**Kick-off: six-axis robot arm for machine loading**

The integrators who buy our machinery build fenced cells for motor plants. They want a general-purpose, floor-mounted six-axis industrial robot arm that carries stators between conveyors and test stations, and we have none to offer. Plan for 1,000 a year at a middle price: cost matters, but not before reliability.

What it has to do:

- Carry 20 kg at a reach of 1,725 mm, from the base axis to the wrist centre. The last three axes must bear 45, 45 and 29 N m.
- Make a half turn at the base in 1.5 s, stretched and loaded.
- Return to a taught point, approached from the same side, within ±0.05 mm.
- Serve stations all round its foot, with no dead sector.
- Pass the last 400 mm of the arm through a 200 mm square window.
- Weigh no more than 260 kg, so that a small shop crane can place it.
- Work at 0 to 40 °C in oil mist and under a hose: IP65.
- Hold its pose when power fails, and still know it after three weeks unplugged.
- Survive a full-speed overrun of any of the three large axes. Only cheap parts that are changed on site may be spent.

What it has to fit:

- Existing plinths with four M16 anchors on a 300 mm square.
- Grippers with an ISO 9409-1-50-4-M6 face.
- Our present controller: 200 V servo supply, 5.6 kVA, with a size 24 B power connector and a round 26-pole signal connector.
- Two 6 mm air lines, led up the arm for the gripper.

We make cast and machined machinery. We can cut and harden gears but not grind their teeth, which goes to an outside shop, and our lathe is too short for long shafts.

**Design reasoning**

## What 20 kg at full reach asks of each axis

The reach splits into 150 mm from base axis to shoulder, 770 mm of lower arm and 805 mm of forearm. A wrist moment of 45 N m puts the load 0.23 m beyond the tilt axis (45 / 196 N). I estimate 22 kg for the lower arm, 31 for the elbow, 9 for the forearm and 12 for the wrist.

- Shoulder (J2), arm level: 196 × 1.81 = 355 N m of payload, plus (22 × 0.39 + 31 × 0.77 + 9 × 1.22 + 12 × 1.55) × 9.81 = 610 N m of arm. Together about 960 N m.
- Elbow (J3): 196 × 1.04 + (9 × 0.45 + 12 × 0.78) × 9.81 = 335 N m, before the elbow's own small offset.
- Base (J1): about 160 kg m² to accelerate, so 2,700 N m reaches 140°/s in 0.15 s.

| Axis | Motor | Ratio | Motor × ratio × efficiency | Reducer rating | Needed |
|---|---|---|---|---|---|
| J1 | 2.7 kW | 114 | 1,180 N m | 1,080 | peaks only |
| J2 | 2.7 kW | 120 | 1,240 | 1,225 | 960 |
| J3 | 1.5 kW | 115 | 440 | 480 | 335 |
| J4 | 400 W | 70 | 62 | 51 | 45 |
| J5 | 400 W | 80 | 71 | 63 | 45 |
| J6 | 400 W | 50 | 44 | 33 | 29 |

Efficiency is taken as 0.8, and 0.7 in the wrist. J1 to J3 get cycloidal reducers and the wrist strain wave units. Their main bearings carry the links. A roller bearing in the nose helps at J4, and a ball bearing in the second cheek at J5.

## Four choices that fix the layout

| Question | Taken | Rejected, and why |
|---|---|---|
| J1 drive | Motor 145 mm behind the axis, gears of 18, 35 and 57 teeth, hollow reducer | A motor on the axis blocks the cables. A direct pair over 145 mm needs a 220 mm wheel, which runs at 10 m/s in grease instead of 5 |
| J2 weight | Motor on the axis, no balancer | A balancer adds mass and wear, while 960 N m is 79% of the rating |
| Wrist motors | In the elbow, with shafts through the forearm | A 117 mm motor on the tilt axis, beside the 89 mm hand, makes 206 mm, over the window before any wall |
| J1 end stop | Sliding dog | A fixed stop costs (36 + 22) / 186 rad, an 18° dead sector |

## Turning a full circle with the cables inside

Harness and motor leads rise through a fixed tube with a 50 mm lined bore. J1 twists them by 180° each way over 500 mm, so they are torsion cable. The acetal liners are pressed in 0.1 mm tight, but at 0 °C they shrink by about 0.11 mm against steel. A barb therefore holds each one.

J2 and J3 have drives on their axes, so the 26 mm harness loops outside both hubs. Bell mouths keep its bends at R80 or more. It ends in the elbow, so no cable crosses the three wrist axes. Two air tubes run in it to unions on the elbow.

## Bringing two drives through a rolling forearm

J5's tube shaft, 20 mm across, runs round J6's 10 mm shaft. Mitres turn both drives into the fork's cheeks, where flat spur trains lead to the tilt axis. The price is play. At J5 three spur meshes of 0.10 mm and a mitre pair of 0.20 mm, on radii of about 22 mm, make 0.022 rad. The reducer cuts that by 80, which leaves 0.03 mm at the flange.

J4's motion disturbs J5, and both disturb J6. The controller has to correct for it.

## Spending a cheap part in a crash

Each large axis ends on soft steel cups that fold. First they must stand the drive's peak torque:

- J1: 2,700 / 0.186 m = 14.5 kN, against 106 mm² × 235 MPa = 25 kN.
- J2: 3,050 / 0.165 = 18.5 kN, against 42 kN.
- J3: 1,200 / 0.132 = 9.1 kN, against 16 kN.

The J1 cup should absorb 36 kN × 27 mm = 970 J. At 190°/s the arm would bring about 830 J with the load at the flange, and 880 J with it at its farthest. The motor's rotor would add about 90 J, so in the second case no margin would be left. The controller therefore holds J1 to 140°/s: 970 × (140 / 190)² = 530 J leaves 440 J for a drive that still pushes, which adds 2,700 × 27 / 186 = 390 J. J2 and J3 are held back the same way, with the arm's fall added:

- J2, 140°/s: the stretched arm, about 135 kg m², brings 400 J and the rotor 55 J. Drive and weight add (3,050 + 960) × 20 / 165 = 486 J. That makes 940 J, against 52 kN × 20 mm = 1,040 J. At 205°/s it would be 1,470 J.
- J3, 130°/s: about 32 kg m² bring 82 J and the rotor 15 J. Drive and weight add (1,200 + 335) × 16 / 132 = 186 J. That makes 280 J, against 19 kN × 16 mm = 300 J. At 210°/s it would be 440 J.

## Joints that must not slip

Between reducers and links friction carries the torque, and pilots and pins only locate. Twelve M8 at 23 kN on a 48 mm radius hold the J3 carrier with 12 × 23,000 × 0.15 × 0.048 = 1,990 N m, against a peak of 1,200. Six M5 at 10 kN hold the tilt housing with 230 N m, against 137.

## Materials and processes at 1,000 a year

| Pieces | Material | Process | What it asks of the shape |
|---|---|---|---|
| Base, turret | ductile iron | sand cast, milled | Their mass does not load J2. Cores follow the outside to keep walls even |
| Lower arm, elbow, forearm, wrist, the covers of elbow and wrist, connector box | aluminium A356 | sand cast, machined | Draft and cored hollows; 9 mm walls in the lower arm |
| Gears, cross shafts | 16MnCr5 | turned, hobbed or milled, case-hardened | Spur flanks ground and mitres lapped outside |
| Long shafts | ground hardened shafting | sawn, ends worked | No turning along their length |
| Cartridges, trunnion, studs, cable tube, roll hub | C45 | turned | Bearing seats on common axes |
| Stop bracket, stop blocks | C45 | milled | Room for the cups to fold |
| Dog, tool flange | 42CrMo4 | milled, turned | Bought tempered |
| Crush cups | S235 | turned | Thin, even wall |
| J3 motor plate, bulkhead | 6061 | milled, turned | Motor seats bored in one set-up |
| Connector and entry plates, battery lid, turret covers, bearing retainer, harness bracket | DC01 | laser-cut, bracket bent | 2 or 3 mm sheet |
| Tube liners | acetal | turned | Barbed |
| Gaskets; battery board | NBR; FR4 | die cut; etched | Flat |

Sand casting suits the cored hollows, and the volume does not repay steel dies. Iron in the arm would eat J2's reserve: 10 kg more at the wrist costs 10 × 9.81 × 1.575 = 155 N m.

Motors, reducers, bearings, seals and connectors are bought.

## Putting it together and getting back in

The upturned turret takes its idler and the J1 reducer, then goes onto the base and is bolted from below. J1 motor, J2 reducer, J2 motor, lower arm and elbow follow. Wrist and forearm are built on the bench, with each mitre on a shim that sets its mesh. The loom is drawn in with its plugs fitted, and split glands close round it.

The J2 motor comes out with the arm in place, but held up, since the brake leaves with the motor. The wrist motors come out through the elbow's cover, but only after the J3 motor. That one takes its brake along too. Before the J2 or J3 motor is loosened, the gripper must therefore come off and the arm, reaching forward, hang from the shop crane by a sling round the forearm; the manual has to say so.

## Check against the brief

| Target | Verdict |
|---|---|
| 20 kg at 1,725 mm | Met in torque, on estimated masses: J2 runs at 79% of its rating. The tilting load on the reducers' main bearings is to be tested |
| 45, 45, 29 N m | Met: 51, 63, 33 |
| Half turn in 1.5 s | To be tested: 180 / 140 + 0.15 = 1.44 s, if J1's cups prove good for 140°/s |
| ±0.05 mm | To be tested |
| No dead sector | Met: ±180°, cups at 181.5° |
| 200 mm window | Met by the bare wrist: 166 × 152 mm. To be tested with the air tubes on |
| 260 kg | Met: about 230 kg |
| IP65; 0 to 40 °C | To be tested; first the motors' rating at 40 °C must be worked out for the four that are shut in the elbow |
| Hold pose | Met: J2's brake holds 16 × 120 = 1,920 N m against 960, J3's 8 × 115 = 920 against 335, and those of J4 to J6 112, 128 and 80 against 45, 45 and 29 |
| Three weeks unplugged | To be tested; 0.4 mA draws 0.2 A h from two lithium cells. These and their holders aren't in the model yet, only their board, and must be added before release |
| Overrun | To be tested, J1 first |
| Plinth, tool face, connectors | Met: 18 mm holes for M16 on a 300 mm square; four M6 on a 50 mm circle, with a 31.5 mm bore; size 24 B and 26 poles |
| Air lines for the gripper | Missed in part: they end at the elbow, and the integrator leads them on. Two tubes must come with the arm, clipped outside the forearm and on to the gripper; their path has to fit the 200 mm window and may cost J4 and J6 some of their turn. That path, and its slack over J4 to J6, are still to be worked out. The model that follows lacks this stretch, which holds up its release |
| 5.6 kVA | To be tested; the motors total 8.1 kW and must not all run at rating together, so the power over a stator's cycle has to be calculated before release |
| Middle price | Not costed; castings and bought units must be priced at 1,000 a year before release |
| Reliability | Not shown; the lives of reducers, bearings and gears are still to be calculated |

Weak spots that remain:

- J1's two gear meshes leave 0.2 / 57 / 36 × 1,725 = 0.17 mm of play at full reach. Points must be approached from one side.
- J4 to J6 have no hard stops and rely on the controller. This stays open: an overrun could tear the air tubes that are to cross them, so stops or a monitored limit must be settled along with the tubes' path.
- Opening the forearm or wrist joints means calibrating again.
- The turret is a difficult casting. The first ones should be radiographed.

design.py (build123d, millimetres) builds the pieces and their assembly, and ends with product, the parts list, where each made piece names the folder of its shop programs. Its other words: bodies: what moves as one, the first standing still; joins: how the copies of a body hold; joints: a tree, each at 0 in the pose drawn; stops: copies that meet at the end of a range; couples: gears, screws, belts and cables; cables: drawn only; order: each copy with the way it comes from, and how far; show: about six seconds of the product at work; stands: false if it is held, hung or bolted down; mounted: what a wall, door or bench holds; carries: the load of its use; yearly: how many are made in a year; spec: the ratings, loads, sizes and flows of such a product; drives: what moves each axis; tools: tool points with their payload. Part 1 of 5:

FILE: design.py
"""Six-axis industrial robot arm: 20 kg payload, 1,725 mm reach.

Base and turret are drawn about the J1 axis, with the arm toward -X. Every other link is drawn about
its own joint: X runs along the link, and Z along the hinge toward the side of the lower arm.
"""
import math
from bisect import bisect
from functools import cache
from itertools import accumulate
from typing import NamedTuple

from build123d import *


X, Y, Z = Vector(1, 0, 0), Vector(0, 1, 0), Vector(0, 0, 1)


def facing(way, x=0, y=0, z=0):
    """The plane through a point that looks one way."""
    return Plane((x, y, z), Y if way.X else X, way)


def polar(radius, angle):
    return radius * math.cos(math.radians(angle)), radius * math.sin(math.radians(angle))


def radial(radius, angle, z):
    """The plane that looks away from the Z axis."""
    return Plane((*polar(radius, angle), z), Z, polar(1, angle))


def circle(radius, count, start=0):
    return [polar(radius, start + 360 * k / count) for k in range(count)]


def corners(x, y):
    return [(x, y), (-x, y), (-x, -y), (x, -y)]


def mirrored(*spots):
    return [(x, side * y) for x, y in spots for side in (1, -1)]


def stepped(outside, inside=None):
    """The half section of a turned piece, from its steps (diameter, from, to) along Z; a cone joins steps that don't meet."""
    inside = inside or [(0, outside[0][1], outside[-1][2])]
    outer, inner = ([(d / 2, z) for d, *span in steps for z in span] for steps in (outside, inside))
    return outer + inner[::-1]


class Bolts(NamedTuple):
    """A bolted joint. Its face looks toward the heads, which bear one grip above it."""
    face: Plane
    spots: list
    m: int
    length: int
    grip: float
    through: float = 0  # thickness of the tapped wall, where the holes run through it

    @property
    def heads(self):
        return [self.face.location * Pos(x, y, self.grip) for x, y in self.spots]

    @property
    def thread(self):
        return self.through or math.ceil(self.length - self.grip + 1.5 * PITCH[self.m])

    @property
    def drilled(self):
        return self.through or self.thread + 2 * PITCH[self.m]

    def between(self, *angles):
        """More spots on its bolt circle."""
        return [polar(math.hypot(*self.spots[0]), angle) for angle in angles]

    def seen_from(self, place):
        return self._replace(face=Plane(place.location.inverse() * self.face.location))


class Dowels(NamedTuple):
    """Dowels across a joint. Its face looks out of the piece that they are pressed into."""
    face: Plane
    spots: list
    d: int
    through: float = 0  # thickness of that piece, where the holes run through it

    @property
    def depth(self):
        return DOWEL_LENGTH[self.d] / 2 + 1

    @property
    def relieved(self):
        """A dowel that stands alone beside a pilot only clocks its joint: it is a diamond pin, free toward the pilot's axis."""
        return len(self.spots) == 1 and any(self.spots[0])

    def seen_from(self, place):
        return self._replace(face=Plane(place.location.inverse() * self.face.location))


class Notch(NamedTuple):
    """A zero notch, which runs outward from a radius of its face. At an axis' zero, a gauge blade enters the notches of both links."""
    face: Plane
    radius: float
    angle: float
    depth: float = 3

    @property
    def middle(self):
        return Plane(self.face.location * Rot(0, 0, self.angle) * Pos(self.radius + NOTCH[0] / 2, 0))

    def seen_from(self, place):
        return self._replace(face=Plane(place.location.inverse() * self.face.location))


class Seat(NamedTuple):
    """A stepped bore under a face: (diameter, depth), the widest first."""
    face: Plane
    steps: list

    @property
    def wall(self):
        """Its half section (radius, height), from the lead-in down."""
        tops = [LEAD_IN] + [depth for _, depth in self.steps]
        return [(self.steps[0][0] / 2 + LEAD_IN, 0)] + [(d / 2, -z) for (d, depth), top in zip(self.steps, tops) for z in (top, depth)]

    def seen_from(self, place):
        return self._replace(face=Plane(place.location.inverse() * self.face.location))


class Spur(NamedTuple):
    """A spur gear about Z: where its teeth begin and end, and its blank's half section (radius, z)."""
    module: float
    teeth: int
    span: tuple
    blank: list
    bore: float = 0  # keyed

    @property
    def tip(self):
        return self.module * (self.teeth / 2 + 1)

    @property
    def hub(self):
        return max(z for radius, z in self.blank if radius == self.bore / 2)


class Mitre(NamedTuple):
    """A straight mitre gear about Z, with the apex of its cones at the origin."""
    teeth: int
    width: float
    bore: float
    hub: float
    back: float

    @property
    def cone(self):
        return MITRE_MODULE * self.teeth / math.sqrt(2)

    @property
    def front(self):
        """Its flat face toward the apex, just under the teeth's roots."""
        inner = self.cone - self.width
        return math.ceil(math.sqrt(2) * (inner + 1.25 * MITRE_MODULE * inner / self.cone + 0.6)) / 2

    @property
    def ends(self):
        """Where a tooth's gap begins and ends, measured from the apex."""
        return self.cone - self.width - 0.5, self.cone + 0.5


class Cup(NamedTuple):
    """A crush cup of soft steel, standing on z = 0 with its spigot below. It bears a drive's peak torque, folds up in a crash, and is then renewed."""
    d: float
    wall: float
    length: float


class Motor(NamedTuple):
    """An AC servo motor: flange face on z = 0, body toward +Z, sockets on +X."""
    side: float
    length: float
    flange: float
    pilot: float
    bolt_circle: float
    m: int
    shaft: float
    shaft_end: float
    end_thread: int
    end_length: int
    end_grip: float
    socket: float
    ribbed: bool = False  # with ribs along its sides, a round end cap, and a duct under its sockets

    @property
    def end_screw(self):
        return Bolts(facing(-Z, z=-self.shaft_end), [(0, 0)], self.end_thread, self.end_length, self.end_grip)

    @property
    def bearings(self):
        return [Pos(0, 0, share * self.length) for share in MOTOR_BEARINGS]

    @property
    def sockets(self):
        """Face and size of the plug for power and brake, and of the encoder's."""
        return [(facing(X, self.side / 2, z=share * self.length), size * self.socket) for share, size in MOTOR_SOCKETS]


class Reducer(NamedTuple):
    """A reducer: output face on z = 0, case toward +Z. Radii, and heights above that face."""
    output: float
    carrier: float
    start: float
    body: float
    flange: float
    flange_span: tuple
    rear: float
    end: float
    shaft: float
    bearings: tuple
    o_ring: float

    @property
    def groove(self):
        """The diameter that the pilot's O-ring lies on."""
        return round(2 * ((self.rear if self.o_ring > self.flange_span[1] else self.body) - O_RING_GROOVE[0]))


# Axes
SHOULDER_X, SHOULDER_Z, LOWER_ARM, FOREARM, HAND = -150, 465, 770, 805, 100
SHOULDER = Plane((SHOULDER_X, 0, SHOULDER_Z), Z, Y)
J2_POSE, J3_POSE, J5_POSE = -13, 125, 68  # forward from the upright, stretched arm
J1_RANGE, J2_RANGE, J3_RANGE, J4_RANGE, J5_RANGE, J6_RANGE = (-180, 180), (-105, 155), (-150, 163), (-270, 270), (-145, 145), (-360, 360)

# Standards
PITCH = {3: 0.5, 4: 0.7, 5: 0.8, 6: 1, 8: 1.25, 10: 1.5, 12: 1.75}  # ISO 261
CLEARANCE = {3: 3.4, 4: 4.5, 5: 5.5, 6: 6.6, 8: 9, 10: 11, 12: 13.5, 16: 18}  # ISO 273
COUNTERBORE = {4: 8, 5: 9.5, 6: 11, 8: 14, 10: 17.5, 16: 32}
CAP_HEAD = {3: (5.5, 2.5), 4: (7, 3), 5: (8.5, 4), 6: (10, 5), 8: (13, 6), 10: (16, 8), 12: (18, 10)}  # ISO 4762: head, key
BUTTON_HEAD = {3: (5.7, 1.65, 2), 4: (7.6, 2.2, 2.5), 5: (9.5, 2.75, 3), 6: (10.5, 3.3, 4)}  # ISO 7380: head, height, key
WASHER = {4: (4.3, 16, 1.5), 5: (5.3, 18, 2), 6: (6.4, 25, 3), 8: (8.4, 21, 4)}  # shaft end washers: bore, outside, thickness
KEY = {8: (2, 0.8, 1), 10: (3, 1.2, 1.4), 12: (4, 1.5, 1.8), 14: (5, 2, 2.3), 19: (6, 2.5, 2.8), 24: (8, 3, 3.3)}  # DIN 6885: width, height over the shaft, depth in the hub
KEY[20] = KEY[12]  # the tube shaft's wall takes the smaller key
KEY_LENGTH, KEY_CHAMFER, KEY_SEAT, SPOT_FACE, SPOT_DEPTH = 10, 0.2, {8: 1.2, 10: 1.8, 20: 2.5}, 18, 10
BEARING = {628: (8, 24, 8), 6002: (15, 32, 9), 6900: (10, 22, 6), 6800: (10, 19, 5), 6804: (20, 32, 7), 6004: (20, 42, 12), 6713: (65, 80, 7), 1918: (90, 125, 18)}
ROLLER_BEARING = 1918
BUSH, DRILL_POINT = (10, 13, 10), 0.3  # a sintered bush; a drill's point, as a share of its diameter
DOWEL_LENGTH, NOTCH = {4: 10, 6: 16, 8: 20, 10: 30}, (16, 4)  # ISO 8734; length and width of a zero notch
PIN_RELIEF = [(0.8, 0), (0.2, 1.1), (1.1, 1.1), (1.1, -1.1), (0.2, -1.1)]  # what is ground off each side of a diamond pin, in radii
PIN_PLAY = 0.08  # its relieved end is so much under the hole, which lets it shift toward the pilot's axis
CIRCLIP, END_FLOAT = {10: (9.6, 1, 1.8, 3.3, 3, 1.5, 2.4), 20: (19, 1.2, 2.6, 4, 4, 2, 3.6)}, 0.1  # DIN 471: groove, thickness, width, height and width of a lug, plier hole, gap
SNAP_RING, SNAP_GROOVES, CLIP_PLAY = (2.5, 3.4, 14), (128.2, 87.6), 0.15  # thickness, width, gap; the grooves of SB 125 in a bore and of SW 90 on a shaft
LEAD_IN, PLAY, DRAFT = 0.6, 0.015, 2  # chamfer of seats; a spigot's clearance a side; degrees
MILLED_PLAY, GROUND_PLAY = 0.06, 0.02  # of pilots that are too wide for the boring head: milled, and ground where they centre a pinion
TIGHT, SNUG, RUNNING = 0.01, 0.02, 0.04  # a journal's oversize; a pressed seat's undersize; a running bore's oversize
SEAL_LIP, SEAL_RIM = 0.5, 0.25  # how far a seal's lip is stretched, and the oversize of its rim
HOUSING = {size: outside - (SNUG if outside > 30 else TIGHT) for size, (_, outside, _) in BEARING.items()}
HOUSING[ROLLER_BEARING] = BEARING[ROLLER_BEARING][1] - 0.09  # S7, fitted into the warmed nose; the aluminium grips it up to 90 C
GASKET, GASKET_GAP, GASKET_W, O_RING_CORD, O_RING_GROOVE = 1, 0.8, 13, 2, (1.5, 2.7)
O_RING_LEAD = (0.9, 2.5)  # ISO 3601-2: the cone of 20 degrees that squeezes an O-ring into a bore; depth, length
HARNESS_D, AIR_TUBE, EARTH_WIRE, CABLE_ENTRY, SHEET = 26, 6, 3, 3, 2
EARTH_STACK, LUG_LENGTH = (0.6, 0.8, 4.7), 20  # lock washer, lug and nut
EARTH_GRIP = sum(EARTH_STACK[:2])
LEADS = {"J1 power": 12, "J1 encoder": 6, "J2 power": 12, "J2 encoder": 6, "turret earth": EARTH_WIRE, "base earth": EARTH_WIRE}
HARNESS_CORES = {"J3 power": 8, "J5 power": 6, "J5 encoder": 5, "air 2": AIR_TUBE, "J3 encoder": 5, "air 1": AIR_TUBE, "earth": EARTH_WIRE,
                 "J4 power": 6, "J4 encoder": 5, "J6 power": 6, "J6 encoder": 5}
CORE_WAYS = dict(zip(HARNESS_CORES, [(0, 0), *circle(9, len(HARNESS_CORES) - 1)]))  # where each lies in the harness' sleeve
SPLIT_GLAND, SPLIT_GLAND_BODY, SPLIT_GLAND_NUT = (50, 9), (58, 55, 18), (60, 6)  # M50 x 1.5, whose hole lets the motors' plugs pass; diameter, flats, length

# Motors and reducers
MAIN_MOTOR = Motor(130, 228, 14, 110, 145, 8, 24, 55, 8, 20, 7.5, 30, ribbed=True)
ELBOW_MOTOR = Motor(100, 170, 11, 95, 115, 6, 19, 40, 6, 16, 1 + WASHER[6][2], 18)  # shaft end IEC 60072 19 x 40
WRIST_MOTOR = Motor(60, 117, 7, 50, 70, 5, 14, 30, 5, 12, 1 + WASHER[5][2], 14)
MOTOR_PILOT, MOTOR_SHOULDER = 3, 4
MOTOR_STATOR, MOTOR_BRAKE, MOTOR_ENCODER, MOTOR_BEARINGS = (0.14, 0.56), (0.6, 0.74), (0.85, 0.96), (0.05, 0.77)  # shares of the length
MOTOR_SEAMS, MOTOR_SOCKETS = (0.16, 0.58, 0.82), ((0.42, 1), (0.74, 0.7))  # a socket: its place, its share of the size
MOTOR_RIBS, MOTOR_CAP, MOTOR_DUCT = (20, 7), (56, 3), (28, 14, 0.3, 0.88)  # offset and width; radius and height; width, height, and its ends as shares of the length
J1_REDUCER = Reducer(93, 50, 6, 108, 130, (34, 56), 108, 78, 45, (18, 38), 66)
J2_REDUCER = Reducer(80, 40, 5, 92, 106, (8, 32), 86, 54, 20, (14, 30), 40)
J3_REDUCER = Reducer(60, 36, 5, 72, 86, (10, 28), 70, 48, 14, (14, 26), 36)
J4_REDUCER = Reducer(37, 22, 3, 45, 57, (11, 20), 45, 46, 18, (12,), 28)
J5_REDUCER = Reducer(33, 22, 3, 43, 53.5, (30, 39), 53.5, 39, 8, (12,), 25)
J6_REDUCER = Reducer(28, 20, 2, 35.5, 45, (18, 26), 33, 32, 8, (11,), 28.8)
RACE, REDUCER_SEAL = (4, 8), 5  # section of a reducer's main bearing, width of its seal
J1_RATIO, J2_RATIO, J3_RATIO, J4_RATIO, J5_RATIO, J6_RATIO = 36, 121, 80, 50, 80, 50  # with the case held

# End stops
# Stretched, loaded and at full speed, with its rotor, its fall and a drive that still pushes, the arm brings 920 J to the stop of J1, 940 J to that of J2 and 280 J to that of J3.
J1_CUP = Cup(16, 2.5, 46)  # 36 kN over 27 mm, 970 J; lug, dog and bracket bear its peak of 50 kN
J2_CUP = Cup(25, 2.5, 34)  # 52 kN over 20 mm, 1,040 J; ribs, block and arm bear its peak of 70 kN
J3_CUP = Cup(16, 1.5, 26)  # 19 kN over 16 mm, 300 J; lug, block and arm bear its peak of 27 kN
CUP_SPIGOT, CUP_FLOOR = (8, 8), 2

# Base
FOOT, FOOT_SIDE, FOOT_H, FOOT_R = 200, 135, 22, 30
BASE_H, BASE_DECK, BASE_UNDER, BASE_BACK = 154, 130, 110, 203
BARREL = [(190, FOOT_H - 4), (189, FOOT_H + 1), (180, FOOT_H + 3, 6), (173, BASE_H)]
BASE_WELL = [(0, BASE_DECK + 4), (104, BASE_DECK + 4), (110, BASE_DECK - 4, 6), (158, BASE_DECK - 4, 8), (160, BASE_H + 8), (0, BASE_H + 8)]
SKIRT = [(18, 252, 394, 26), (64, 236, 380, 40), (74, 222, 368, 44), (80, 190, 330, 50)]  # z, length, width, corner
SKIRT_POCKET, SKIRT_ROOF, SKIRT_LEAN, SKIRT_FILLET = (208, 344, 18), 54, 5, 8  # the core follows the skirt into its corners, so that its wall is even
NECK_W, RIB = 224, (-150, 96, 76)
BASE_HOLLOW, TUNNEL = 168, (56, 160, 84)  # radius; height of the middle, width, height
ANCHOR_BOLTS = Bolts(facing(Z), corners(150, 150), 16, 50, 20)
BASE_DOWELS, BASE_DOWEL_D = mirrored((-183, 116)), 12
BASE_SEAT = Seat(facing(Z, z=BASE_DECK + 4), [(2 * J1_REDUCER.output + MILLED_PLAY, 4)])
J1_FACE_RING = (facing(Z, z=BASE_DECK), 110)  # an O-ring under the carrier: face, bore
TUBE_D, TUBE_BORE, TUBE_FLANGE, TUBE_TOP = 60, 54, (88, 4), 266
TUBE_SEAT = Seat(facing(-Z, z=BASE_UNDER), [(TUBE_D + 2 * O_RING_GROOVE[1], O_RING_GROOVE[0]), (TUBE_D, 21)])
TUBE_BOLTS = Bolts(TUBE_SEAT.face, circle(38.5, 4, 45), 5, 12, TUBE_FLANGE[1])
J1_CARRIER_BOLTS = Bolts(facing(-Z, z=BASE_DECK), circle(72, 12, 15), 12, 40, BASE_DECK - BASE_UNDER)
J1_CARRIER_DOWEL = Dowels(J1_FACE_RING[0], J1_CARRIER_BOLTS.between(0), 8)
BASE_NOTCH = Notch(facing(Z, z=BASE_H), 164, 120)
J1_INLET, J1_INLET_RIB = (facing(Y, y=171, z=BASE_UNDER + 10), 22), (24, 18, 3)  # grease rises through the reducer to the plugs of the motor boss
J1_INLET_FLAT = (90, 50, 0, 0, 13)  # the seat of its plug
J1_WAYS = [(J1_INLET[0].offset(-24), 108), (facing(Z, y=40, z=BASE_DECK), 10)]
DRAINS = [(radial(178, angle, BASE_DECK - 1), 32) for angle in (-135, -60, 60, 135)]  # from the floor of the well round the J1 seal
BASE_EARTH = Bolts(TUBE_SEAT.face, [(0, 54)], 5, 10, EARTH_GRIP)
STOP_R, STOP_HALF, STOP_H, STOP_EAR = 172, 106, 20, 143  # the bracket over the sliding stop dog: inner radius, half length, height, x of its ears
STOP_BOLTS = Bolts(facing(Z, z=BASE_H), mirrored((165, 75), (152, 97)), 8, 30, 12)
STOP_DOWELS, STOP_DOWEL_HOLE = Dowels(STOP_BOLTS.face, mirrored((166, 91)), 10), 10.1  # shear pins, with play in the bracket
DOG_X, DOG_HEAD, DOG_H, DOG_FOOT, DOG_SUNK, DOG_TRAVEL, DOG_PLAY = 186, (16, 22, 1), 34, (22, 76, 3), 12, 34, 0.2  # its foot runs in a channel of the base
DOG_CHANNEL, J1_CUP_ROOM = (DOG_FOOT[0] + 2 * DOG_PLAY, DOG_SUNK + DOG_PLAY), 23  # width and depth; width of the bracket's pockets, where the folds form
J1_ANVIL_Y = DOG_TRAVEL + DOG_HEAD[1] / 2 + J1_CUP.length
J1_ANVILS = [facing(-side * Y, DOG_X, side * J1_ANVIL_Y, BASE_H + STOP_H - J1_CUP.d / 2) for side in (1, -1)]
J1_CUP_HOLES = [Dowels(-anvil.offset(J1_ANVIL_Y - STOP_HALF), [(0, 0)], CUP_SPIGOT[0], STOP_HALF - J1_ANVIL_Y) for anvil in J1_ANVILS]

# Connector box
BOX_W, BOX_H, BOX_DEPTH, BOX_Z, BOX_FRONT, BOX_ROOM = 250, 190, 110, 99, 8, (222, 158, 14)
BOX_X, BOX_TOP = BASE_BACK + SHEET + GASKET_GAP, BOX_Z + BOX_H / 2 - 2
PANEL_LEAN = 11
PANEL = Plane((281, 0, BOX_Z), Y, X.rotate(Axis.Y, -PANEL_LEAN))
PANEL_SIZE = (244, 186)
ENTRY, ENTRY_PLATE = facing(X, BASE_BACK, z=82), (214, 148, 6, 0, -2)  # shuts the box off from the base and grips the cables
HARNESS_ENTRY, LEADS_ENTRY, ENTRY_WAYS = (16, -16), (-48, -16), [(7, 7), (-5, 12), (7, -7), (-5, -12), (-5, 0), (-13, 0)]
BOX_BOLTS = Bolts(ENTRY, corners(94, 46), 6, 20, BOX_X - BASE_BACK + BOX_FRONT)
BOX_EARTH, EARTH_BOSS_R = Bolts(facing(X, BOX_X + 12, 20, 132), [(0, 0)], 5, 10, EARTH_GRIP, 12), 8
PANEL_BOLTS = Bolts(PANEL, corners(116, 70) + corners(45, 87) + [(116, 0), (-116, 0)], 5, 12, SHEET + GASKET_GAP)
LID, LID_SIZE, LID_WINDOW = facing(Z, 234, z=BOX_TOP), (54, 240), (32, 196)
LID_BOLTS = Bolts(LID, corners(19, 109) + corners(22, 36), 4, 10, SHEET + GASKET_GAP)
BOARD, BOARD_HOLE, BOARD_POSTS, POST_D, POST_H = (28, 184, 1.6), 3.2, corners(9, 87) + [(9, 0), (-9, 0)], 5, 6
POST_THREAD = Bolts(facing(Z, z=POST_H), [(0, 0)], 3, 0, 0, 4)
BOARD_BOLTS, BATTERY_PLUG = Bolts(Plane.XY, BOARD_POSTS, 3, 5, BOARD[2]), (0, 12)
CELL_Y, HOLDER_PEGS = 34, (10.4, 27.4)  # a 2/3 A cell holder's plus pin, and its two holes from there
SOCKET_AT, SOCKET, SOCKET_FLANGE, SOCKET_CUTOUT, SOCKET_INSERT = (-38, -16), (120, 43, 22), (140, 45), (112, 35), 14  # housing size 24 B
HOOD, HOOD_GLAND = [(*SOCKET[:2], 40), (64, 40, 54)], 22  # length, width, height
SOCKET_BOLTS = Bolts(facing(Z, *SOCKET_AT, SHEET), corners(65, 16), 4, 12, 4)
SIGNAL_AT, SIGNAL_THREAD, SIGNAL_SPAN = (-70, -62), 20, (-10, 14, 58)  # the round connector's contacts, joint and cable exit
UNION_THREAD, FINE_PITCH, UNION_LENGTH = 12, 1.5, 10
AIR_INLETS = Bolts(facing(Z, z=SHEET), [(-90, 46), (-62, 46)], UNION_THREAD, UNION_LENGTH, 0)
EARTH_BOLT = Bolts(facing(Z, z=SHEET), [(-100, 22)], 5, 14, 0)
WELD_NUT = (10, 4)  # DIN 929 M5, bonds the earth stud to the plate

# Turret
RING_Z, RING_R, J1_SEAT_Z, GEAR_ROOF, TURRET_DECK = 157, 170, 186, 254, 266
RING = [(RING_R, 190), (RING_R - 3, 193), (RING_R - 3, 243, 14), (112, TURRET_DECK - 2), (0, TURRET_DECK + 2)]
UPRIGHT_PLANE = Plane((0, 0, 0), Z, Y)
UPRIGHT = [(236, -138, 126, -130, 130, 2.3, 0), (266, -142, 98, -104, 110, 2.8, 0), (300, -180, 76, -98, 100, 3.4, 0), (345, -232, 68, -94, 98, 3.6, 0), (392, -268, 60, -82, 98, 3.6, 8),
           (442, -283, 44, -38, 98, 3.6, 34), (490, -281, 22, 8, 98, 3.6, 56), (535, -262, -12, 46, 98, 3.6, 74), (572, -226, -70, 68, 97, 3.6, 83)]  # z, x0, x1, y0, y1, fullness, widest y
J2_MOTOR_Y, J2_CARRIER_Y = 84, 108
SHOULDER_DISC = [(0, 58), (139, 58, 14), (140, 84), (139, 104, 12), (94, 104)]
MOTOR_POCKET_R, MOTOR_POCKET_FLOOR, J2_MOTOR_PAD, TURRET_WALL = 116, 386, (144, 144, 40), 10
CHAMBER = [(-300, 250), (120, 250), (120, 446), (-150, 446), (-150, 372), (-300, 372)]  # the cable chamber's limits from the side
J1_MOTOR_X, J1_MOTOR_Z = 145, 320
MOTOR_BOSS = [(208, 60, 2.2), (262, 61, 2.3), (285, 64, 3.2), (304, 68, 5.5), (J1_MOTOR_Z + 5, 68, 5.5)]  # z, half width, fullness
RING_PADS, RING_PAD = [(-60, 213), (60, 213)], 40
RING_FLATS = [facing(side * Y, y=side * (RING_R - 1)) for side in (1, -1)]  # level with the pads, to lie on in the mill
LUG = (-176, 186, 44, 18, 36)  # meets the stop dog: x, z, length, height, width
LUG_WEB = [(-162, 168), (-140, 187), (-132, 192), (-132, 200), (-162, 200)]  # backs it inside the skirt
OVERRUN, STOP_RIB_SPAN = 1.5, (40, 137)
J2_STOPS = [(J2_RANGE[1] + OVERRUN, 34, 111), (J2_RANGE[0] - OVERRUN, 60, 38)]  # the ribs that meet the J2 crush cups: the arm's angle, their width and length
DECK_PAD = (facing(-Y, 112, z=248), (36, 34, 12), 98)  # where it starts, its section and length
SKIRT_HOLES = [Bolts(radial(RING_R, side + angle, 173), [(0, 0)], 5, 8, 0, 13) for side in (90, -90) for angle in (-25, -19, 19, 25)]
MOTOR_BOSS_HOLE = Bolts(facing(Y, J1_MOTOR_X + 22, MOTOR_BOSS[-1][1] + 1, 308), [(0, 0)], 5, 8, 0)
COVER_SIZE, COVER_WINDOW, COVER_HOLE = (138, 106, 10), (108, 82, 16), (-22, 10)
COVER_SEAT = (COVER_SIZE[0] + 28, COVER_SIZE[1] + 5, 25)  # what the face mill sweeps
COVER_WAYS = [(7, 7), (9, -8), (-7, -7), (-7, 9)]  # of the motor leads in their gland
WHITE_COVER, BLACK_COVER = facing(Y, -12, 128, 314), facing(-Y, -42, -108, 330)  # the harness leaves the white one below the lower arm's sweep
COVER_BOLTS = [Bolts(face, corners(60, 44), 5, 12, SHEET + GASKET_GAP) for face in (WHITE_COVER, BLACK_COVER)]
TURRET_EARTH, EARTH_EAR = Bolts(BLACK_COVER.offset(-8), [(42, 0)], 5, 10, EARTH_GRIP), (34, 14, 6, 52)
J1_CASE_SEAT = Seat(facing(-Z, z=J1_SEAT_Z), [(2 * J1_REDUCER.rear + GROUND_PLAY, 24)])
TUBE_SEAL = (TUBE_D, 80, 8)
TUBE_SEAL_SEAT = Seat(facing(-Z, z=GEAR_ROOF), [(TUBE_SEAL[1], 8.5), (TUBE_D + 6, 16)])
J1_CASE_BOLTS = Bolts(J1_CASE_SEAT.face, circle(119, 12, 15), 10, 40, 22)
J1_CASE_DOWEL = Dowels(J1_CASE_SEAT.face, J1_CASE_BOLTS.between(0), 8)
J1_STUD_SEAT, J1_STUD_BOSS = Seat(facing(-Z, 92, z=250), [(12, 6)]), (12, 29)  # the idler hangs from the gear case's roof
J1_STUD_BOLT = Bolts(J1_STUD_SEAT.face, [(0, 0)], 8, 45, 25)
J1_MOTOR_SEAT = Seat(facing(Z, J1_MOTOR_X, z=J1_MOTOR_Z), [(MAIN_MOTOR.pilot + GROUND_PLAY, 6)])
J2_MOTOR_SEAT = Seat(facing(-Y, SHOULDER_X, J2_MOTOR_Y, SHOULDER_Z), [(MAIN_MOTOR.pilot + GROUND_PLAY, 4)])
J1_MOTOR_BOLTS, J2_MOTOR_BOLTS = (Bolts(seat.face, circle(MAIN_MOTOR.bolt_circle / 2, 4, 45), 8, 25, MAIN_MOTOR.flange) for seat in (J1_MOTOR_SEAT, J2_MOTOR_SEAT))
J2_SEAL = (40, 62, 7)
J2_CARRIER_SEAT = Seat(facing(Y, SHOULDER_X, J2_CARRIER_Y + 3, SHOULDER_Z), [(2 * J2_REDUCER.output + GROUND_PLAY, 3), (J2_SEAL[1], 12), (52, 30)])
J2_CARRIER_BOLTS = Bolts(facing(-Y, SHOULDER_X, J2_CARRIER_Y, SHOULDER_Z), [spot for angle in (9, 27, 76) for spot in corners(*polar(68, angle))], 10, 30, 13)
J2_FACE_RING = (facing(Y, SHOULDER_X, J2_CARRIER_Y, SHOULDER_Z), 110)
J2_CARRIER_DOWEL = Dowels(J2_FACE_RING[0], [(0, 43)], 8)
TURRET_NOTCHES = [Notch(facing(-Z, z=RING_Z), BASE_NOTCH.radius, -BASE_NOTCH.angle), Notch(facing(Y, SHOULDER_X, SHOULDER_DISC[-1][1], SHOULDER_Z), 104, 180)]
JIG_HOLES = [Bolts(face, [(x, -side * (z - 6)) for x, z in RING_PADS], 10, 13, 0) for face, side in zip(RING_FLATS, (1, -1))]
PAD_HOLES = Bolts(facing(Z, z=RING_PADS[0][1] - 22), corners(71, 161), 6, 70, 44)  # for the mill's fixture
DISC_HOLES = Bolts(J2_MOTOR_SEAT.face.offset(-22), [polar(99, a) for a in (-35, 15, 65, 115, 165, 215)], 6, 40, 25)  # for the mill's fixture
J1_PORTS = [(facing(side * Y, J1_MOTOR_X + 8, side * 61, 284), 14) for side in (1, -1)]  # face, depth
J2_INLET, J2_LINK_R = (facing(Z, SHOULDER_X, J2_CARRIER_Y - 13, SHOULDER_Z + 133), 14), 38  # grease crosses the reducer to the plug in the lower arm
J2_WAYS = [(J2_INLET[0], 133 - J2_LINK_R), (facing(Y, SHOULDER_X, J2_CARRIER_Y, SHOULDER_Z + J2_LINK_R), 13)]
J2_LINK_RECESS = (SPOT_FACE, 0, -2)  # leads it under the carrier to its bore

# Lower arm
ARM_FACE, ARM_MID = 140, 166
ARM = [(x, -half, half, 144, top, (3.4, 5), ARM_MID) for x, half, top in
       [(-120, 120, 200), (14, 120, 208), (110, 105, 228), (220, 89, 226), (420, 76, 219), (560, 77, 218), (670, 89, 220), (756, 100, 210), (870, 100, 204)]]
ARM_WALL, ARM_HOLLOW = 9, (88, 700)
J2_RECESS, J3_RECESS = (106, 172), (86, 170)  # radius, floor
HARNESS_Z, HARNESS_WAY = 196, (44, 30)
ARM_PADS, ARM_PAD = [(168, 230), (580, 222)], (40, 84)  # x, height
ARM_BOSSES, ARM_BOSS = mirrored((285, 46), (390, 44)), (26, 221)
ARM_RIB, ARM_RIB_SECTION = [(ARM_PADS[0][0], 229), (220, 228.5), (420, 222), (ARM_PADS[1][0], 221)], [(-28, -6), (28, -6), (16, 0, 12), (-16, 0, 12)]  # x, height
J3_TONGUE = (64, 56, 26, LOWER_ARM - 80)  # of the recess, where the harness comes out
ARM_PAD_HOLES = [Bolts(facing(Z, x, z=top), mirrored((0, 15)), 6, 8, 0, 14) for x, top in ARM_PADS] + [Bolts(facing(Z, z=ARM_BOSS[1]), ARM_BOSSES[2:], 8, 8, 0, 20)]
ARM_PAD_HOLES += [Bolts(facing(Z, 135, z=228), mirrored((0, 28)), 6, 8, 0, 14)]
J2_CASE_SEAT = Seat(facing(-Z, z=ARM_FACE), [(2 * J2_REDUCER.rear + MILLED_PLAY, 24)])
J3_CASE_SEAT = Seat(facing(-Z, LOWER_ARM, z=ARM_FACE), [(2 * J3_REDUCER.rear + MILLED_PLAY, 22)])
J2_CASE_BOLTS = Bolts(facing(Z, z=ARM_FACE), [polar(96, 7.5 + 15 * k) for k in range(1, 23)], 8, 50, J2_RECESS[1] - ARM_FACE)
J3_CASE_BOLTS = Bolts(facing(Z, LOWER_ARM, z=ARM_FACE), [polar(78, 187.5 + 15 * k) for k in range(1, 23)], 6, 45, J3_RECESS[1] - ARM_FACE)
J2_CASE_DOWEL, J3_CASE_DOWEL = Dowels(J2_CASE_SEAT.face, J2_CASE_BOLTS.between(0), 8), Dowels(J3_CASE_SEAT.face, J3_CASE_BOLTS.between(180), 6)
ARM_NOTCHES = [Notch(J2_CASE_SEAT.face, TURRET_NOTCHES[1].radius, 90), Notch(J3_CASE_SEAT.face, 85, -135)]
BLOCK, BLOCK_R, BLOCK_SUNK, BLOCKS_X = (72, 32, 35), 6, 8, (165, LOWER_ARM - 162)
J2_BLOCK, J2_WEB, J2_CUP_Z = (76, 42, 25), (34, 20, 41), 28  # the web between its cheeks carries the crush cups
J2_BLOCK_SEAT, J3_BLOCK_SEAT = facing(-Z, BLOCKS_X[0], -17, ARM_FACE + 10), facing(-Z, BLOCKS_X[1], 4, ARM_FACE + BLOCK_SUNK)  # the floors of pockets whose walls take the blow
BLOCK_POCKETS, BLOCK_PADS = ([(length + x, width + y, radius) for length, width, _ in (J2_BLOCK, BLOCK)] for x, y, radius in ((0.1, 0.1, BLOCK_R), (28, 22, 4)))
BLOCK_BOLTS = [Bolts(seat, spots, 10, 45, J2_BLOCK[2], 22) for seat, spots in ((J2_BLOCK_SEAT, corners(28, 11)), (J3_BLOCK_SEAT, [(-24, 0), (-2, 0)]))]
J2_ANVILS = [facing(side * Y, y=side * J2_WEB[1] / 2, z=J2_CUP_Z) for side in (1, -1)]
J2_CUP_HOLE, J2_CUP_ROOM = Dowels(J2_ANVILS[0], [(0, 0)], CUP_SPIGOT[0], J2_WEB[1]), (J2_WEB[0], 16, 4.5)
CLIP_R, CLIP_W, CLIP_ARM = 15, 15, 22
BELL_R, BELL_LENGTH = 80, 15  # at each end of a loop the harness rolls on a bell mouth, which limits its bend
CLIP_Z = HARNESS_Z - CLIP_R
CLIP_BOLTS = Bolts(facing(Z, z=CLIP_Z), [(94, CLIP_ARM), (LOWER_ARM - 58, -CLIP_ARM)], 6, 10, 2.2)
ARM_EARTH = Bolts(facing(Z, 62, -34, CLIP_Z + 4), [(0, 0)], 5, 10, EARTH_GRIP)
ARM_PORTS = [(facing(Z, 28, -40, J2_RECESS[1]), 9), (facing(Z, LOWER_ARM - 20, -32, J3_RECESS[1]), 9)]

# Elbow
ELBOW_REAR, ELBOW_FRONT, ELBOW_SIDE, ELBOW_WALL, ELBOW_FRONT_WALL = -182, 95, 100, 7, 14
ELBOW_LEVELS = [(-112, -176, 89, 20), (64, ELBOW_REAR, 104, 20), (ELBOW_SIDE, ELBOW_REAR + 2, 102, 20)]  # z, rear, half height, corner
ELBOW_EDGE = 16
SLANT_ANGLE = 27
SLANT = Plane((-44, 0, -33), X.rotate(Axis.Y, SLANT_ANGLE), -Z.rotate(Axis.Y, SLANT_ANGLE))  # the cover's joint
SLANT_RIM = [(155, 89, 8), (-154, 103, 22)]  # half outline: along, across, corner
SLANT_OPENING = [(137, 72, 16), (-136, 85, 16)]
SLANT_LIP, ELBOW_COVER_WALL, ELBOW_COVER_EDGE, ELBOW_COVER_LEAN = 14, 5, 18, 15
ELBOW_COVER = [(159, -60), (153, 18), (-68, 161), (-187, -60)]  # side view, run on past the joint
SIDE_SCREWS, SCALLOP = mirrored((144, 81), (45, 87), (-30, 90.5), (-105, 94)), (14, 64)  # a scallop's diameter and height
ELBOW_COVER_BOLTS = Bolts(SLANT, mirrored((145, 27), (-145, 56)) + [(-145, 0)] + SIDE_SCREWS, 5, 16, 8)
J3_CARRIER_Z, J3_MOTOR_X, J3_MOTOR_Z, J3_PLATE_Z, J3_PLATE_T, J3_FLOOR = 112, -102, 46, 58, 10, 92
J3_MOTOR_PAD, J3_SCREW_ROOM = (ELBOW_MOTOR.side + 4, ELBOW_MOTOR.side + 4, 10, J3_MOTOR_X), (16, 3)  # on the plate; in the chamber's floor
J3_PLATE = [(70, 70, 52), (-157, 70, 16), (-157, -70, 16), (70, -70, 52)]
J3_STUD_SEAT = Seat(facing(-Z, -54.5, z=J3_FLOOR), [(12, 2)])
J3_STUD_BOLT, J3_HEAD_ROOM = Bolts(J3_STUD_SEAT.face, [(0, 0)], 6, 35, 22.6), (14, 0, 5.5)  # its head dips into the plate
J3_CHAMBERS = [Seat(facing(-Z, x, z=J3_PLATE_Z + J3_PLATE_T), [(d, J3_FLOOR - J3_PLATE_Z - J3_PLATE_T)]) for x, d in ((0, 126), (J3_MOTOR_X, 98), (J3_STUD_SEAT.face.origin.X, 84))]
J3_CARRIER_SEAT = Seat(facing(Z, z=J3_CARRIER_Z + 3), [(2 * J3_REDUCER.output + MILLED_PLAY, 3), (40, 24)])
J3_CARRIER_BOLTS = Bolts(facing(-Z, z=J3_CARRIER_Z), circle(48, 12, 15), 8, 25, 11)
J3_FACE_RING = (facing(Z, z=J3_CARRIER_Z), 112)  # outside the screws, whose heads lie in the grease
J3_CARRIER_DOWEL = Dowels(J3_FACE_RING[0], J3_CARRIER_BOLTS.between(0), 8)
ELBOW_NOTCH = Notch(facing(Z, z=ELBOW_SIDE), ARM_NOTCHES[1].radius, -ARM_NOTCHES[1].angle)
J3_PLATE_BOLTS = Bolts(J3_CHAMBERS[0].face, mirrored((50, 50), (-56, 61), (-116, 62)), 5, 20, J3_PLATE_T)
J3_PLATE_DOWELS = Dowels(Plane(J3_PLATE_BOLTS.face.location * Pos(-76, 60)), [(0, 0), (-68, -118)], 6)
J3_PLATE_PILOT, J3_PLATE_PIN = (J3_PLATE_DOWELS._replace(spots=[spot]) for spot in J3_PLATE_DOWELS.spots)  # a round dowel places the plate, and a diamond pin clocks it
J3_MOTOR_SEAT = Seat(facing(-Z, J3_MOTOR_X, z=J3_MOTOR_Z), [(ELBOW_MOTOR.pilot, J3_PLATE_Z + J3_PLATE_T - J3_MOTOR_Z + 1)])
J3_MOTOR_BOLTS = Bolts(J3_MOTOR_SEAT.face, circle(ELBOW_MOTOR.bolt_circle / 2, 4, 45), 6, 25, ELBOW_MOTOR.flange)
J3_PORT = (facing(Z, -122, 32, ELBOW_SIDE + 4), 13)
AIR_OUTLETS = Bolts(facing(Y, y=103, z=64), [(-72, 0), (-96, 0)], UNION_THREAD, UNION_LENGTH, 0, 8)
ELBOW_EARTH = Bolts(facing(-Z, -36, 58, J3_PLATE_Z), [(0, 0)], 5, 10, EARTH_GRIP, J3_PLATE_T)
BULKHEAD_D, BULKHEAD_T, BULKHEAD_RELIEF, BULKHEAD_X = 170, 12, 18, ELBOW_FRONT - 6
ELBOW_SEAT = Seat(facing(X, ELBOW_FRONT), [(BULKHEAD_D + 0.1, ELBOW_FRONT_WALL + 4)])
HARNESS_IN, HARNESS_SLOT, HARNESS_BOSS = (75, 75), (HARNESS_D + 2, 80), (22, 128)  # the harness lifts out of the nose sideways; width and length of that slot
HARNESS_SLEEVE = (HARNESS_D, 34.6, 11)  # the nose squeezes it into its seat, where it seals and clamps the harness
HARNESS_SEAT = [(34, 0, 1 - HARNESS_SLEEVE[2]), (30, 1 - HARNESS_SLEEVE[2], -ELBOW_FRONT_WALL - 2)]
NOSE_END = 262
NOSE = [(ELBOW_FRONT, 97, 3.8), (112, 95, 3.5), (150, 87, 2.5), (200, 80, 2.05), (240, 77, 2), (NOSE_END, 76, 2)]  # x, half width, fullness
NOSE_BAND = (74, 20)  # radius and length; turned with the front bores, it holds the nose while the bulkhead's seat is turned
NOSE_LUG = (13.5, 33, 138, 146)  # meets the J3 crush cups: y, width, height, end
J3_CUP_X, J3_CUP_Z = 132, 124  # where they meet it; each stands square to its flank of the lug
J3_ANVILS = [Plane(J3_BLOCK_SEAT.location.inverse() * Pos(LOWER_ARM, 0) * Rot(0, 0, -end - side * OVERRUN)
                   * facing(side * Y, J3_CUP_X, NOSE_LUG[0], J3_CUP_Z).offset(-NOSE_LUG[1] / 2 - J3_CUP.length).location) for end, side in zip(J3_RANGE, (-1, 1))]
J3_CUP_HOLES = [Dowels(anvil, [(0, 0)], CUP_SPIGOT[0]) for anvil in J3_ANVILS]
# A bracket on that lug leads the harness into the wedge that the lower arm never sweeps, between J3's two ends
GUIDE_LEAN, GUIDE_RISE, GUIDE_W, GUIDE_T, GUIDE_BEND_R, GUIDE_CORNER, GUIDE_FOOT, GUIDE_LEG = 25, 50, 34, 3, 3, 6, (-9, 17), 74
GUIDE = Plane(facing(X, NOSE_LUG[3], 9.5, 110).location * Rot(0, 0, GUIDE_LEAN))
GUIDE_BOLTS = Bolts(GUIDE, mirrored((0, 8)), 6, 16, GUIDE_T)
GUIDE_CLIP_BOLT = Bolts(facing(X, GUIDE_FOOT[1] - GUIDE_T, z=63), [(0, 0)], 6, 16, GUIDE_T + CLIP_BOLTS.grip)
NOSE_PAD = (104, 44, 186)  # height, width, end
J4_PORTS = [(facing(Y, 155, NOSE_PAD[0] - 4), 34), (facing(-Y, 120, -91), 22)]  # inlet and outlet, across the gear case
NOSE_PORTS = [(facing(side * Y, 212, side * 77), 19) for side in (1, -1)]  # inlet and outlet of the roller bearing's chamber, which is also packed at assembly
NOSE_BOLTS = Bolts(ELBOW_SEAT.face, [polar(98, 45 + 90 * k + a) for k in range(4) for a in (-16, 16)], 8, 30, 17, ELBOW_FRONT_WALL + 2)
BULKHEAD_SEAT = Seat(facing(-X, ELBOW_FRONT), [(BULKHEAD_D, BULKHEAD_T / 2)])
BULKHEAD_BOLTS = Bolts(facing(-X, BULKHEAD_X + BULKHEAD_T), [polar(78, a) for a in (-105, -75, 35, 145)], 5, 20, BULKHEAD_T)
GEAR_CASE_R, GEAR_CASE_END, J4_SEAT_X, J4_OUTPUT_X = 72, 169, 189, 209
J4_SEAT = Seat(facing(X, NOSE_END), [(HOUSING[1918], 35), (118, NOSE_END - J4_SEAT_X), (2 * J4_REDUCER.rear, NOSE_END - GEAR_CASE_END + 1)])
J4_LEAD_IN = [(J4_REDUCER.rear + wider, J4_SEAT_X - NOSE_END - deeper) for wider, deeper in ((O_RING_LEAD[0], 0), (0, O_RING_LEAD[1]))]
J4_CASE_BOLTS = Bolts(facing(X, J4_SEAT_X), circle(51, 10, 18), 4, 16, 9, J4_SEAT_X - GEAR_CASE_END)
J4_OUTPUT_BOLTS = Bolts(facing(X, J4_OUTPUT_X), circle(29, 10), 5, 30, 22)
J4_CASE_DOWEL = Dowels(J4_CASE_BOLTS.face, J4_CASE_BOLTS.between(0), 4, J4_CASE_BOLTS.through)
J4_OUTPUT_DOWEL = Dowels(facing(-X, J4_OUTPUT_X), J4_OUTPUT_BOLTS.between(18), 4)
NOSE_NOTCH = Notch(J4_SEAT.face, 70, 0)
WRIST_MOTOR_R, WRIST_MOTOR_ANGLES = 45, (30, 150, 270)  # J4, J5 and J6, from +Y toward +Z
WRIST_MOTORS_AT = [polar(WRIST_MOTOR_R, angle) for angle in WRIST_MOTOR_ANGLES]
WRIST_MOTOR_SEATS = [Seat(facing(-X, BULKHEAD_X, *at), [(WRIST_MOTOR.pilot, BULKHEAD_T + 0.4)]) for at in WRIST_MOTORS_AT]
WRIST_MOTOR_BOLTS = [Bolts(seat.face, circle(WRIST_MOTOR.bolt_circle / 2, 4, 45), 5, 16, WRIST_MOTOR.flange, BULKHEAD_T) for seat in WRIST_MOTOR_SEATS]

# Forearm
FOREARM_START, FOREARM_END, FOREARM_FLANGE, FOREARM_NECK = 276, FOREARM - 180, (74, 12), 61.5
FOREARM_SHAPE = [(60, 294), (57.5, 340), (55.5, 420), (57, 490), (62.5, 560), (67.5, 610)]  # radius, x
FOREARM_COLLAR = (70, 612.5)
FOREARM_BORE = [(44, 292), (51, 310), (49, 420), (49, 490), (40, 560), (34, 606)]
HUB_SPIGOT, NOSE_SEAL, SHAFT_SEAL = (96, 4), (105, 125, 12), (20, 35, 7)
FOREARM_SEATS = [Seat(facing(-X, FOREARM_START), [(HUB_SPIGOT[0], HUB_SPIGOT[1] + 1)]), Seat(facing(X, FOREARM_END), [(76, 10)])]
FOREARM_BOLTS = Bolts(facing(X, FOREARM_START), circle(67, 8, 22.5), 6, 20, FOREARM_FLANGE[1], 13)
WRIST_BOLTS = Bolts(facing(-X, FOREARM_END), circle(59, 4, 45), 8, 30, 18)
SCREW_POCKET, POCKET_FLOOR = [(FOREARM_END - 18, 70), (FOREARM_END - 18, 30.5, 4.5), (566, 30.5, 10), (490, 48, 4.5), (490, 70)], 34.5
FOREARM_PADS, FOREARM_PAD = [Bolts(facing(way * Z, x, z=way * 60), [(-10, 0), (10, 0)], 4, 4, 0) for way, x in ((1, 365), (-1, 470))], (42, 20, 9)
FOREARM_DOWEL, WRIST_DOWEL = Dowels(FOREARM_BOLTS.face, FOREARM_BOLTS.between(180), 6), Dowels(FOREARM_SEATS[1].face, [(54, 0)], 6)
HUB_NOTCH = NOSE_NOTCH._replace(face=FOREARM_BOLTS.face, depth=FOREARM_BOLTS.through + 0.5)

# Wrist
WRIST_ROOT = FOREARM_END - FOREARM
WRIST = [(WRIST_ROOT, 68, 68), (-150, 68, 80), (-120, 69, 91), (-66, 72, 116), (-10, 75, 148), (75, 76, 150)]  # x, half height, half width before the cheeks are cut flat
CHEEK_IN, CHEEK_OUT, THROAT, COLLAR = 47, 57, -103, 5
CROSS_X, IDLER_X, GEAR_PLANE = -132, -66, (67, 76)

WRIST_COVER = ((0, 70), (-121, 52))  # x and radius of both ends
WRIST_COVER_H, WRIST_COVER_WALL, WRIST_COVER_EDGE, COVER_BOSS_R = 26, 4.5, 17, 5.5
WRIST_COVER_RELIEF = Seat(facing(-Z, z=WRIST_COVER_H - WRIST_COVER_WALL), [(14, 1.5)])  # milled into the cast ceiling, over the bend gear's screw
MITRE_CHAMBER = (106, 62, 22, 46)  # height, width, corner, length
WRIST_PORT, COVER_PORT, COVER_PORT_R = (facing(Y, -150, 65), 14), (facing(Z, 42, z=WRIST_COVER_H - 3), 9), 11
CHEEK_WAYS, GREASE_WAY = [(facing(side * Z, -128, -39, side * CHEEK_OUT), 32) for side in (1, -1)], 8  # grease crosses the mitres, and leaves through each cover
WRIST_COVER_SPOTS = mirrored(polar(62, 40), polar(62, 100), (-100, 48), (-139, 40))
WRIST_COVER_BOLTS = [Bolts(facing(side * Z, z=side * CHEEK_OUT), WRIST_COVER_SPOTS, 4, 16, 8.5) for side in (1, -1)]
CARTRIDGE_D, CARTRIDGE_FLANGE, CROSS_BEARINGS = 48, (66, 4), (32.5, 55)
CARTRIDGE_SEATS = [Seat(facing(side * Z, CROSS_X, z=side * CHEEK_OUT), [(CARTRIDGE_D, CHEEK_OUT + 1)]) for side in (1, -1)]
CARTRIDGE_BOLTS = [Bolts(seat.face, circle(28.5, 4, 45), 4, 12, CARTRIDGE_FLANGE[1]) for seat in CARTRIDGE_SEATS]
STUD_SEATS = [Seat(facing(side * Z, IDLER_X, z=side * CHEEK_OUT), [(12, 1.5)]) for side in (1, -1)]
STUD_BOLTS = [Bolts(seat.face, [(0, 0)], 4, 25, 17, CHEEK_OUT - CHEEK_IN) for seat in STUD_SEATS]
ROOT_SEAT = Seat(facing(-X, WRIST_ROOT), [(76, 4), (52, 44)])
INPUT_BOLTS = Bolts(facing(-X, WRIST_ROOT + 4), circle(32, 4, 45), 4, 16, 8)
J5_OUTPUT_Z, TILT_HALF, TILT_R, TILT_SHROUD = 27, 44.5, 40, 55
J5_CASE_SEAT = Seat(facing(Z, z=CHEEK_OUT), [(2 * J5_REDUCER.body, 12)])
J5_CASE_BOLTS = Bolts(J5_CASE_SEAT.face, circle(48.5, 12, 15), 4, 12, 4.5, CHEEK_OUT - CHEEK_IN)
J5_CASE_DOWEL = Dowels(J5_CASE_SEAT.face, J5_CASE_BOLTS.between(0), 4)
SUPPORT_SEAT, SUPPORT_SEAL = J5_CASE_SEAT._replace(face=facing(-Z, z=-CHEEK_OUT)), (68, 80, 7)
SUPPORT_BOLTS = J5_CASE_BOLTS._replace(face=SUPPORT_SEAT.face, spots=J5_CASE_BOLTS.spots[::2])
WRIST_NOTCH = Notch(facing(Y, y=71), -CHEEK_IN - 6, 90)
J5_SEAL = (2 * J5_REDUCER.body, 100, 7)
J5_OUTPUT_SEAT = Seat(facing(Z, z=TILT_HALF), [(J5_SEAL[1], 7.5), (90, 15.5), (2 * (J5_REDUCER.output + PLAY), TILT_HALF - J5_OUTPUT_Z)])
J5_OUTPUT_BOLTS = Bolts(facing(-Z, z=J5_OUTPUT_Z), mirrored(*[polar(26, a) for a in (72, 114, 156)]), 5, 60, 51)  # at 10 kN each, their friction carries 230 N m against a peak of 137
J5_OUTPUT_DOWEL = Dowels(facing(Z, z=J5_OUTPUT_Z), J5_OUTPUT_BOLTS.between(36), 6)
TRUNNION_D = 34
TRUNNION_SEAT = Seat(facing(-Z, z=-TILT_HALF), [(TRUNNION_D, TILT_HALF + J5_OUTPUT_Z)])
TRUNNION_BOLTS = Bolts(TRUNNION_SEAT.face, CARTRIDGE_BOLTS[0].spots, 4, 30, 16.5 + SHEET)
J6_SEAT_X, J6_OUTPUT_X = 62, 88
TILT_BELL = [(26, 10), (34, 34, 20), (45, 50, 6)]  # radius, x
J6_CASE_SEAT = Seat(facing(X, J6_SEAT_X), [(2 * J6_REDUCER.rear, 6.5), (38, J6_SEAT_X + 19)])
J6_CASE_BOLTS = Bolts(J6_CASE_SEAT.face, circle(40, 8, 22.5), 4, 14, 8)
J6_CASE_DOWEL = Dowels(J6_CASE_SEAT.face, J6_CASE_BOLTS.between(180), 4)
TILT_PORTS = [(facing(-X, 2 - TILT_R), 22), (facing(Y, 43, 35), 18)]  # inlet behind the mitres, outlet at the J6 reducer
TILT_NOTCHES = [Notch(facing(Y, y=TILT_SHROUD), TILT_HALF - 8, -90, 1.5), Notch(facing(Y, y=TILT_BELL[-1][0]), J6_SEAT_X - 7, 0, 1.5)]  # J6's lines up with the flange's pin hole
FLANGE_D, FLANGE_BORE, FLANGE_CIRCLE, FLANGE_SPIGOT = 63, (31.5, 6), 50, (17, 2)  # ISO 9409-1-50-4-M6
FLANGE_BOLTS = Bolts(facing(X, J6_OUTPUT_X), circle(23, 8, 22.5), 4, 14, 7)
FLANGE_DOWEL = Dowels(facing(-X, J6_OUTPUT_X), FLANGE_BOLTS.between(180), 4)
TOOL_HOLES = Bolts(facing(X, HAND), circle(FLANGE_CIRCLE / 2, 4, 45), 6, 10, 0, HAND - J6_OUTPUT_X)

# Gears and shafts
# The gears run in semi-fluid NLGI 00 reducer grease, which fills 85% of each chamber and leaves a cushion of air. At J1 and J3 an idler bridges the way
# from the motor to the axis, so that the gears are small and reach 5 m/s at most. After hardening, a gear grinder grinds the spurs' flanks
# to ISO 1328 grade 5 and laps the mitres in pairs; the teeth are cut to their finished size here
J1_PINION = Spur(2, 18, (68, 88), stepped([(40, 0, 88)], [(MAIN_MOTOR.shaft, 0, 52), (CLEARANCE[8], 52, 58.5), (COUNTERBORE[8], 58.5, 88)]))
J1_KEYWAY, J1_NECK = (MAIN_MOTOR.shaft, 0, 47.5), (30, 51, J1_PINION.span[0])  # the hob runs out in the neck
J1_RUN_OUT = (facing(X, J1_PINION.tip, z=J1_KEYWAY[2]), 10)  # the cross hole that the keyway is slotted into
J1_WHEEL = Spur(2, 57, (-3, 16), [(33, 0), (45, 0), (45, -3), (59, -3), (59, 16), (46, 16), (46, 9), (33, 9)])
J3_PINION = Spur(1, 33, (21, 37), [(9.5, 0), (15, 0), (15, 21), (17.5, 21), (17.5, 37), (9.5, 37)], 19)
J3_WHEEL = Spur(1, 47, (7, 23), [(9.5, 0), (17, 0), (17, 7), (24.5, 7), (24.5, 23), (16, 23), (16, 18), (9.5, 18)], 19)
MAIN_IDLER_SPAN, MAIN_IDLER_SEATS = (2, 21), [(HOUSING[6002], 2, 11), (HOUSING[6002], 12, 21)]  # above the stud's seat
MAIN_IDLER_SPACER, MAIN_IDLER_WASHER = (15, 21, 1), (6.4, 18, 1.6)
MAIN_IDLER_BORE = [MAIN_IDLER_SEATS[0], (29, MAIN_IDLER_SEATS[0][2], MAIN_IDLER_SEATS[1][1]), MAIN_IDLER_SEATS[1]]
J1_IDLER = Spur(2, 35, MAIN_IDLER_SPAN, stepped([(74, *MAIN_IDLER_SPAN)], MAIN_IDLER_BORE))
J3_IDLER = Spur(1, 62, MAIN_IDLER_SPAN, stepped([(64, *MAIN_IDLER_SPAN)], MAIN_IDLER_BORE))
J4_PINION = Spur(1.5, 25, (50, 64), [(7, 0), (14, 0), (14, 50), (20.25, 50), (20.25, 64), (10, 64), (10, 27), (7, 27)], 14)
J5_PINION = Spur(1.5, 30, (32, 46), [(7, 0), (14, 0), (14, 32), (24, 32), (24, 46), (10, 46), (10, 27), (7, 27)], 14)
J6_PINION = Spur(1.5, 30, (11, 23), [(7, 0), (14, 0), (14, 11), (24, 11), (24, 23), (14, 23), (14, 27), (7, 27)], 14)
J4_WHEEL = Spur(1.5, 35, (-2, 12), [(12, 0), (21, 0), (21, -2), (27.75, -2), (27.75, 12), (12, 12)])
J5_WHEEL = Spur(1.5, 30, (0, 12), [(10, 0), (24, 0), (24, 12), (10, 12)], 20)
J6_WHEEL = Spur(1.5, 30, (2, 12), [(5, 0), (9, 0), (9, 2), (24, 2), (24, 12), (9, 12), (9, 14), (5, 14)], 10)
BEND_GEAR = Spur(1.5, 30, (0, 9), [(6, 0), (24, 0), (24, 9), (11, 9), (11, 7), (6, 7)], 12)
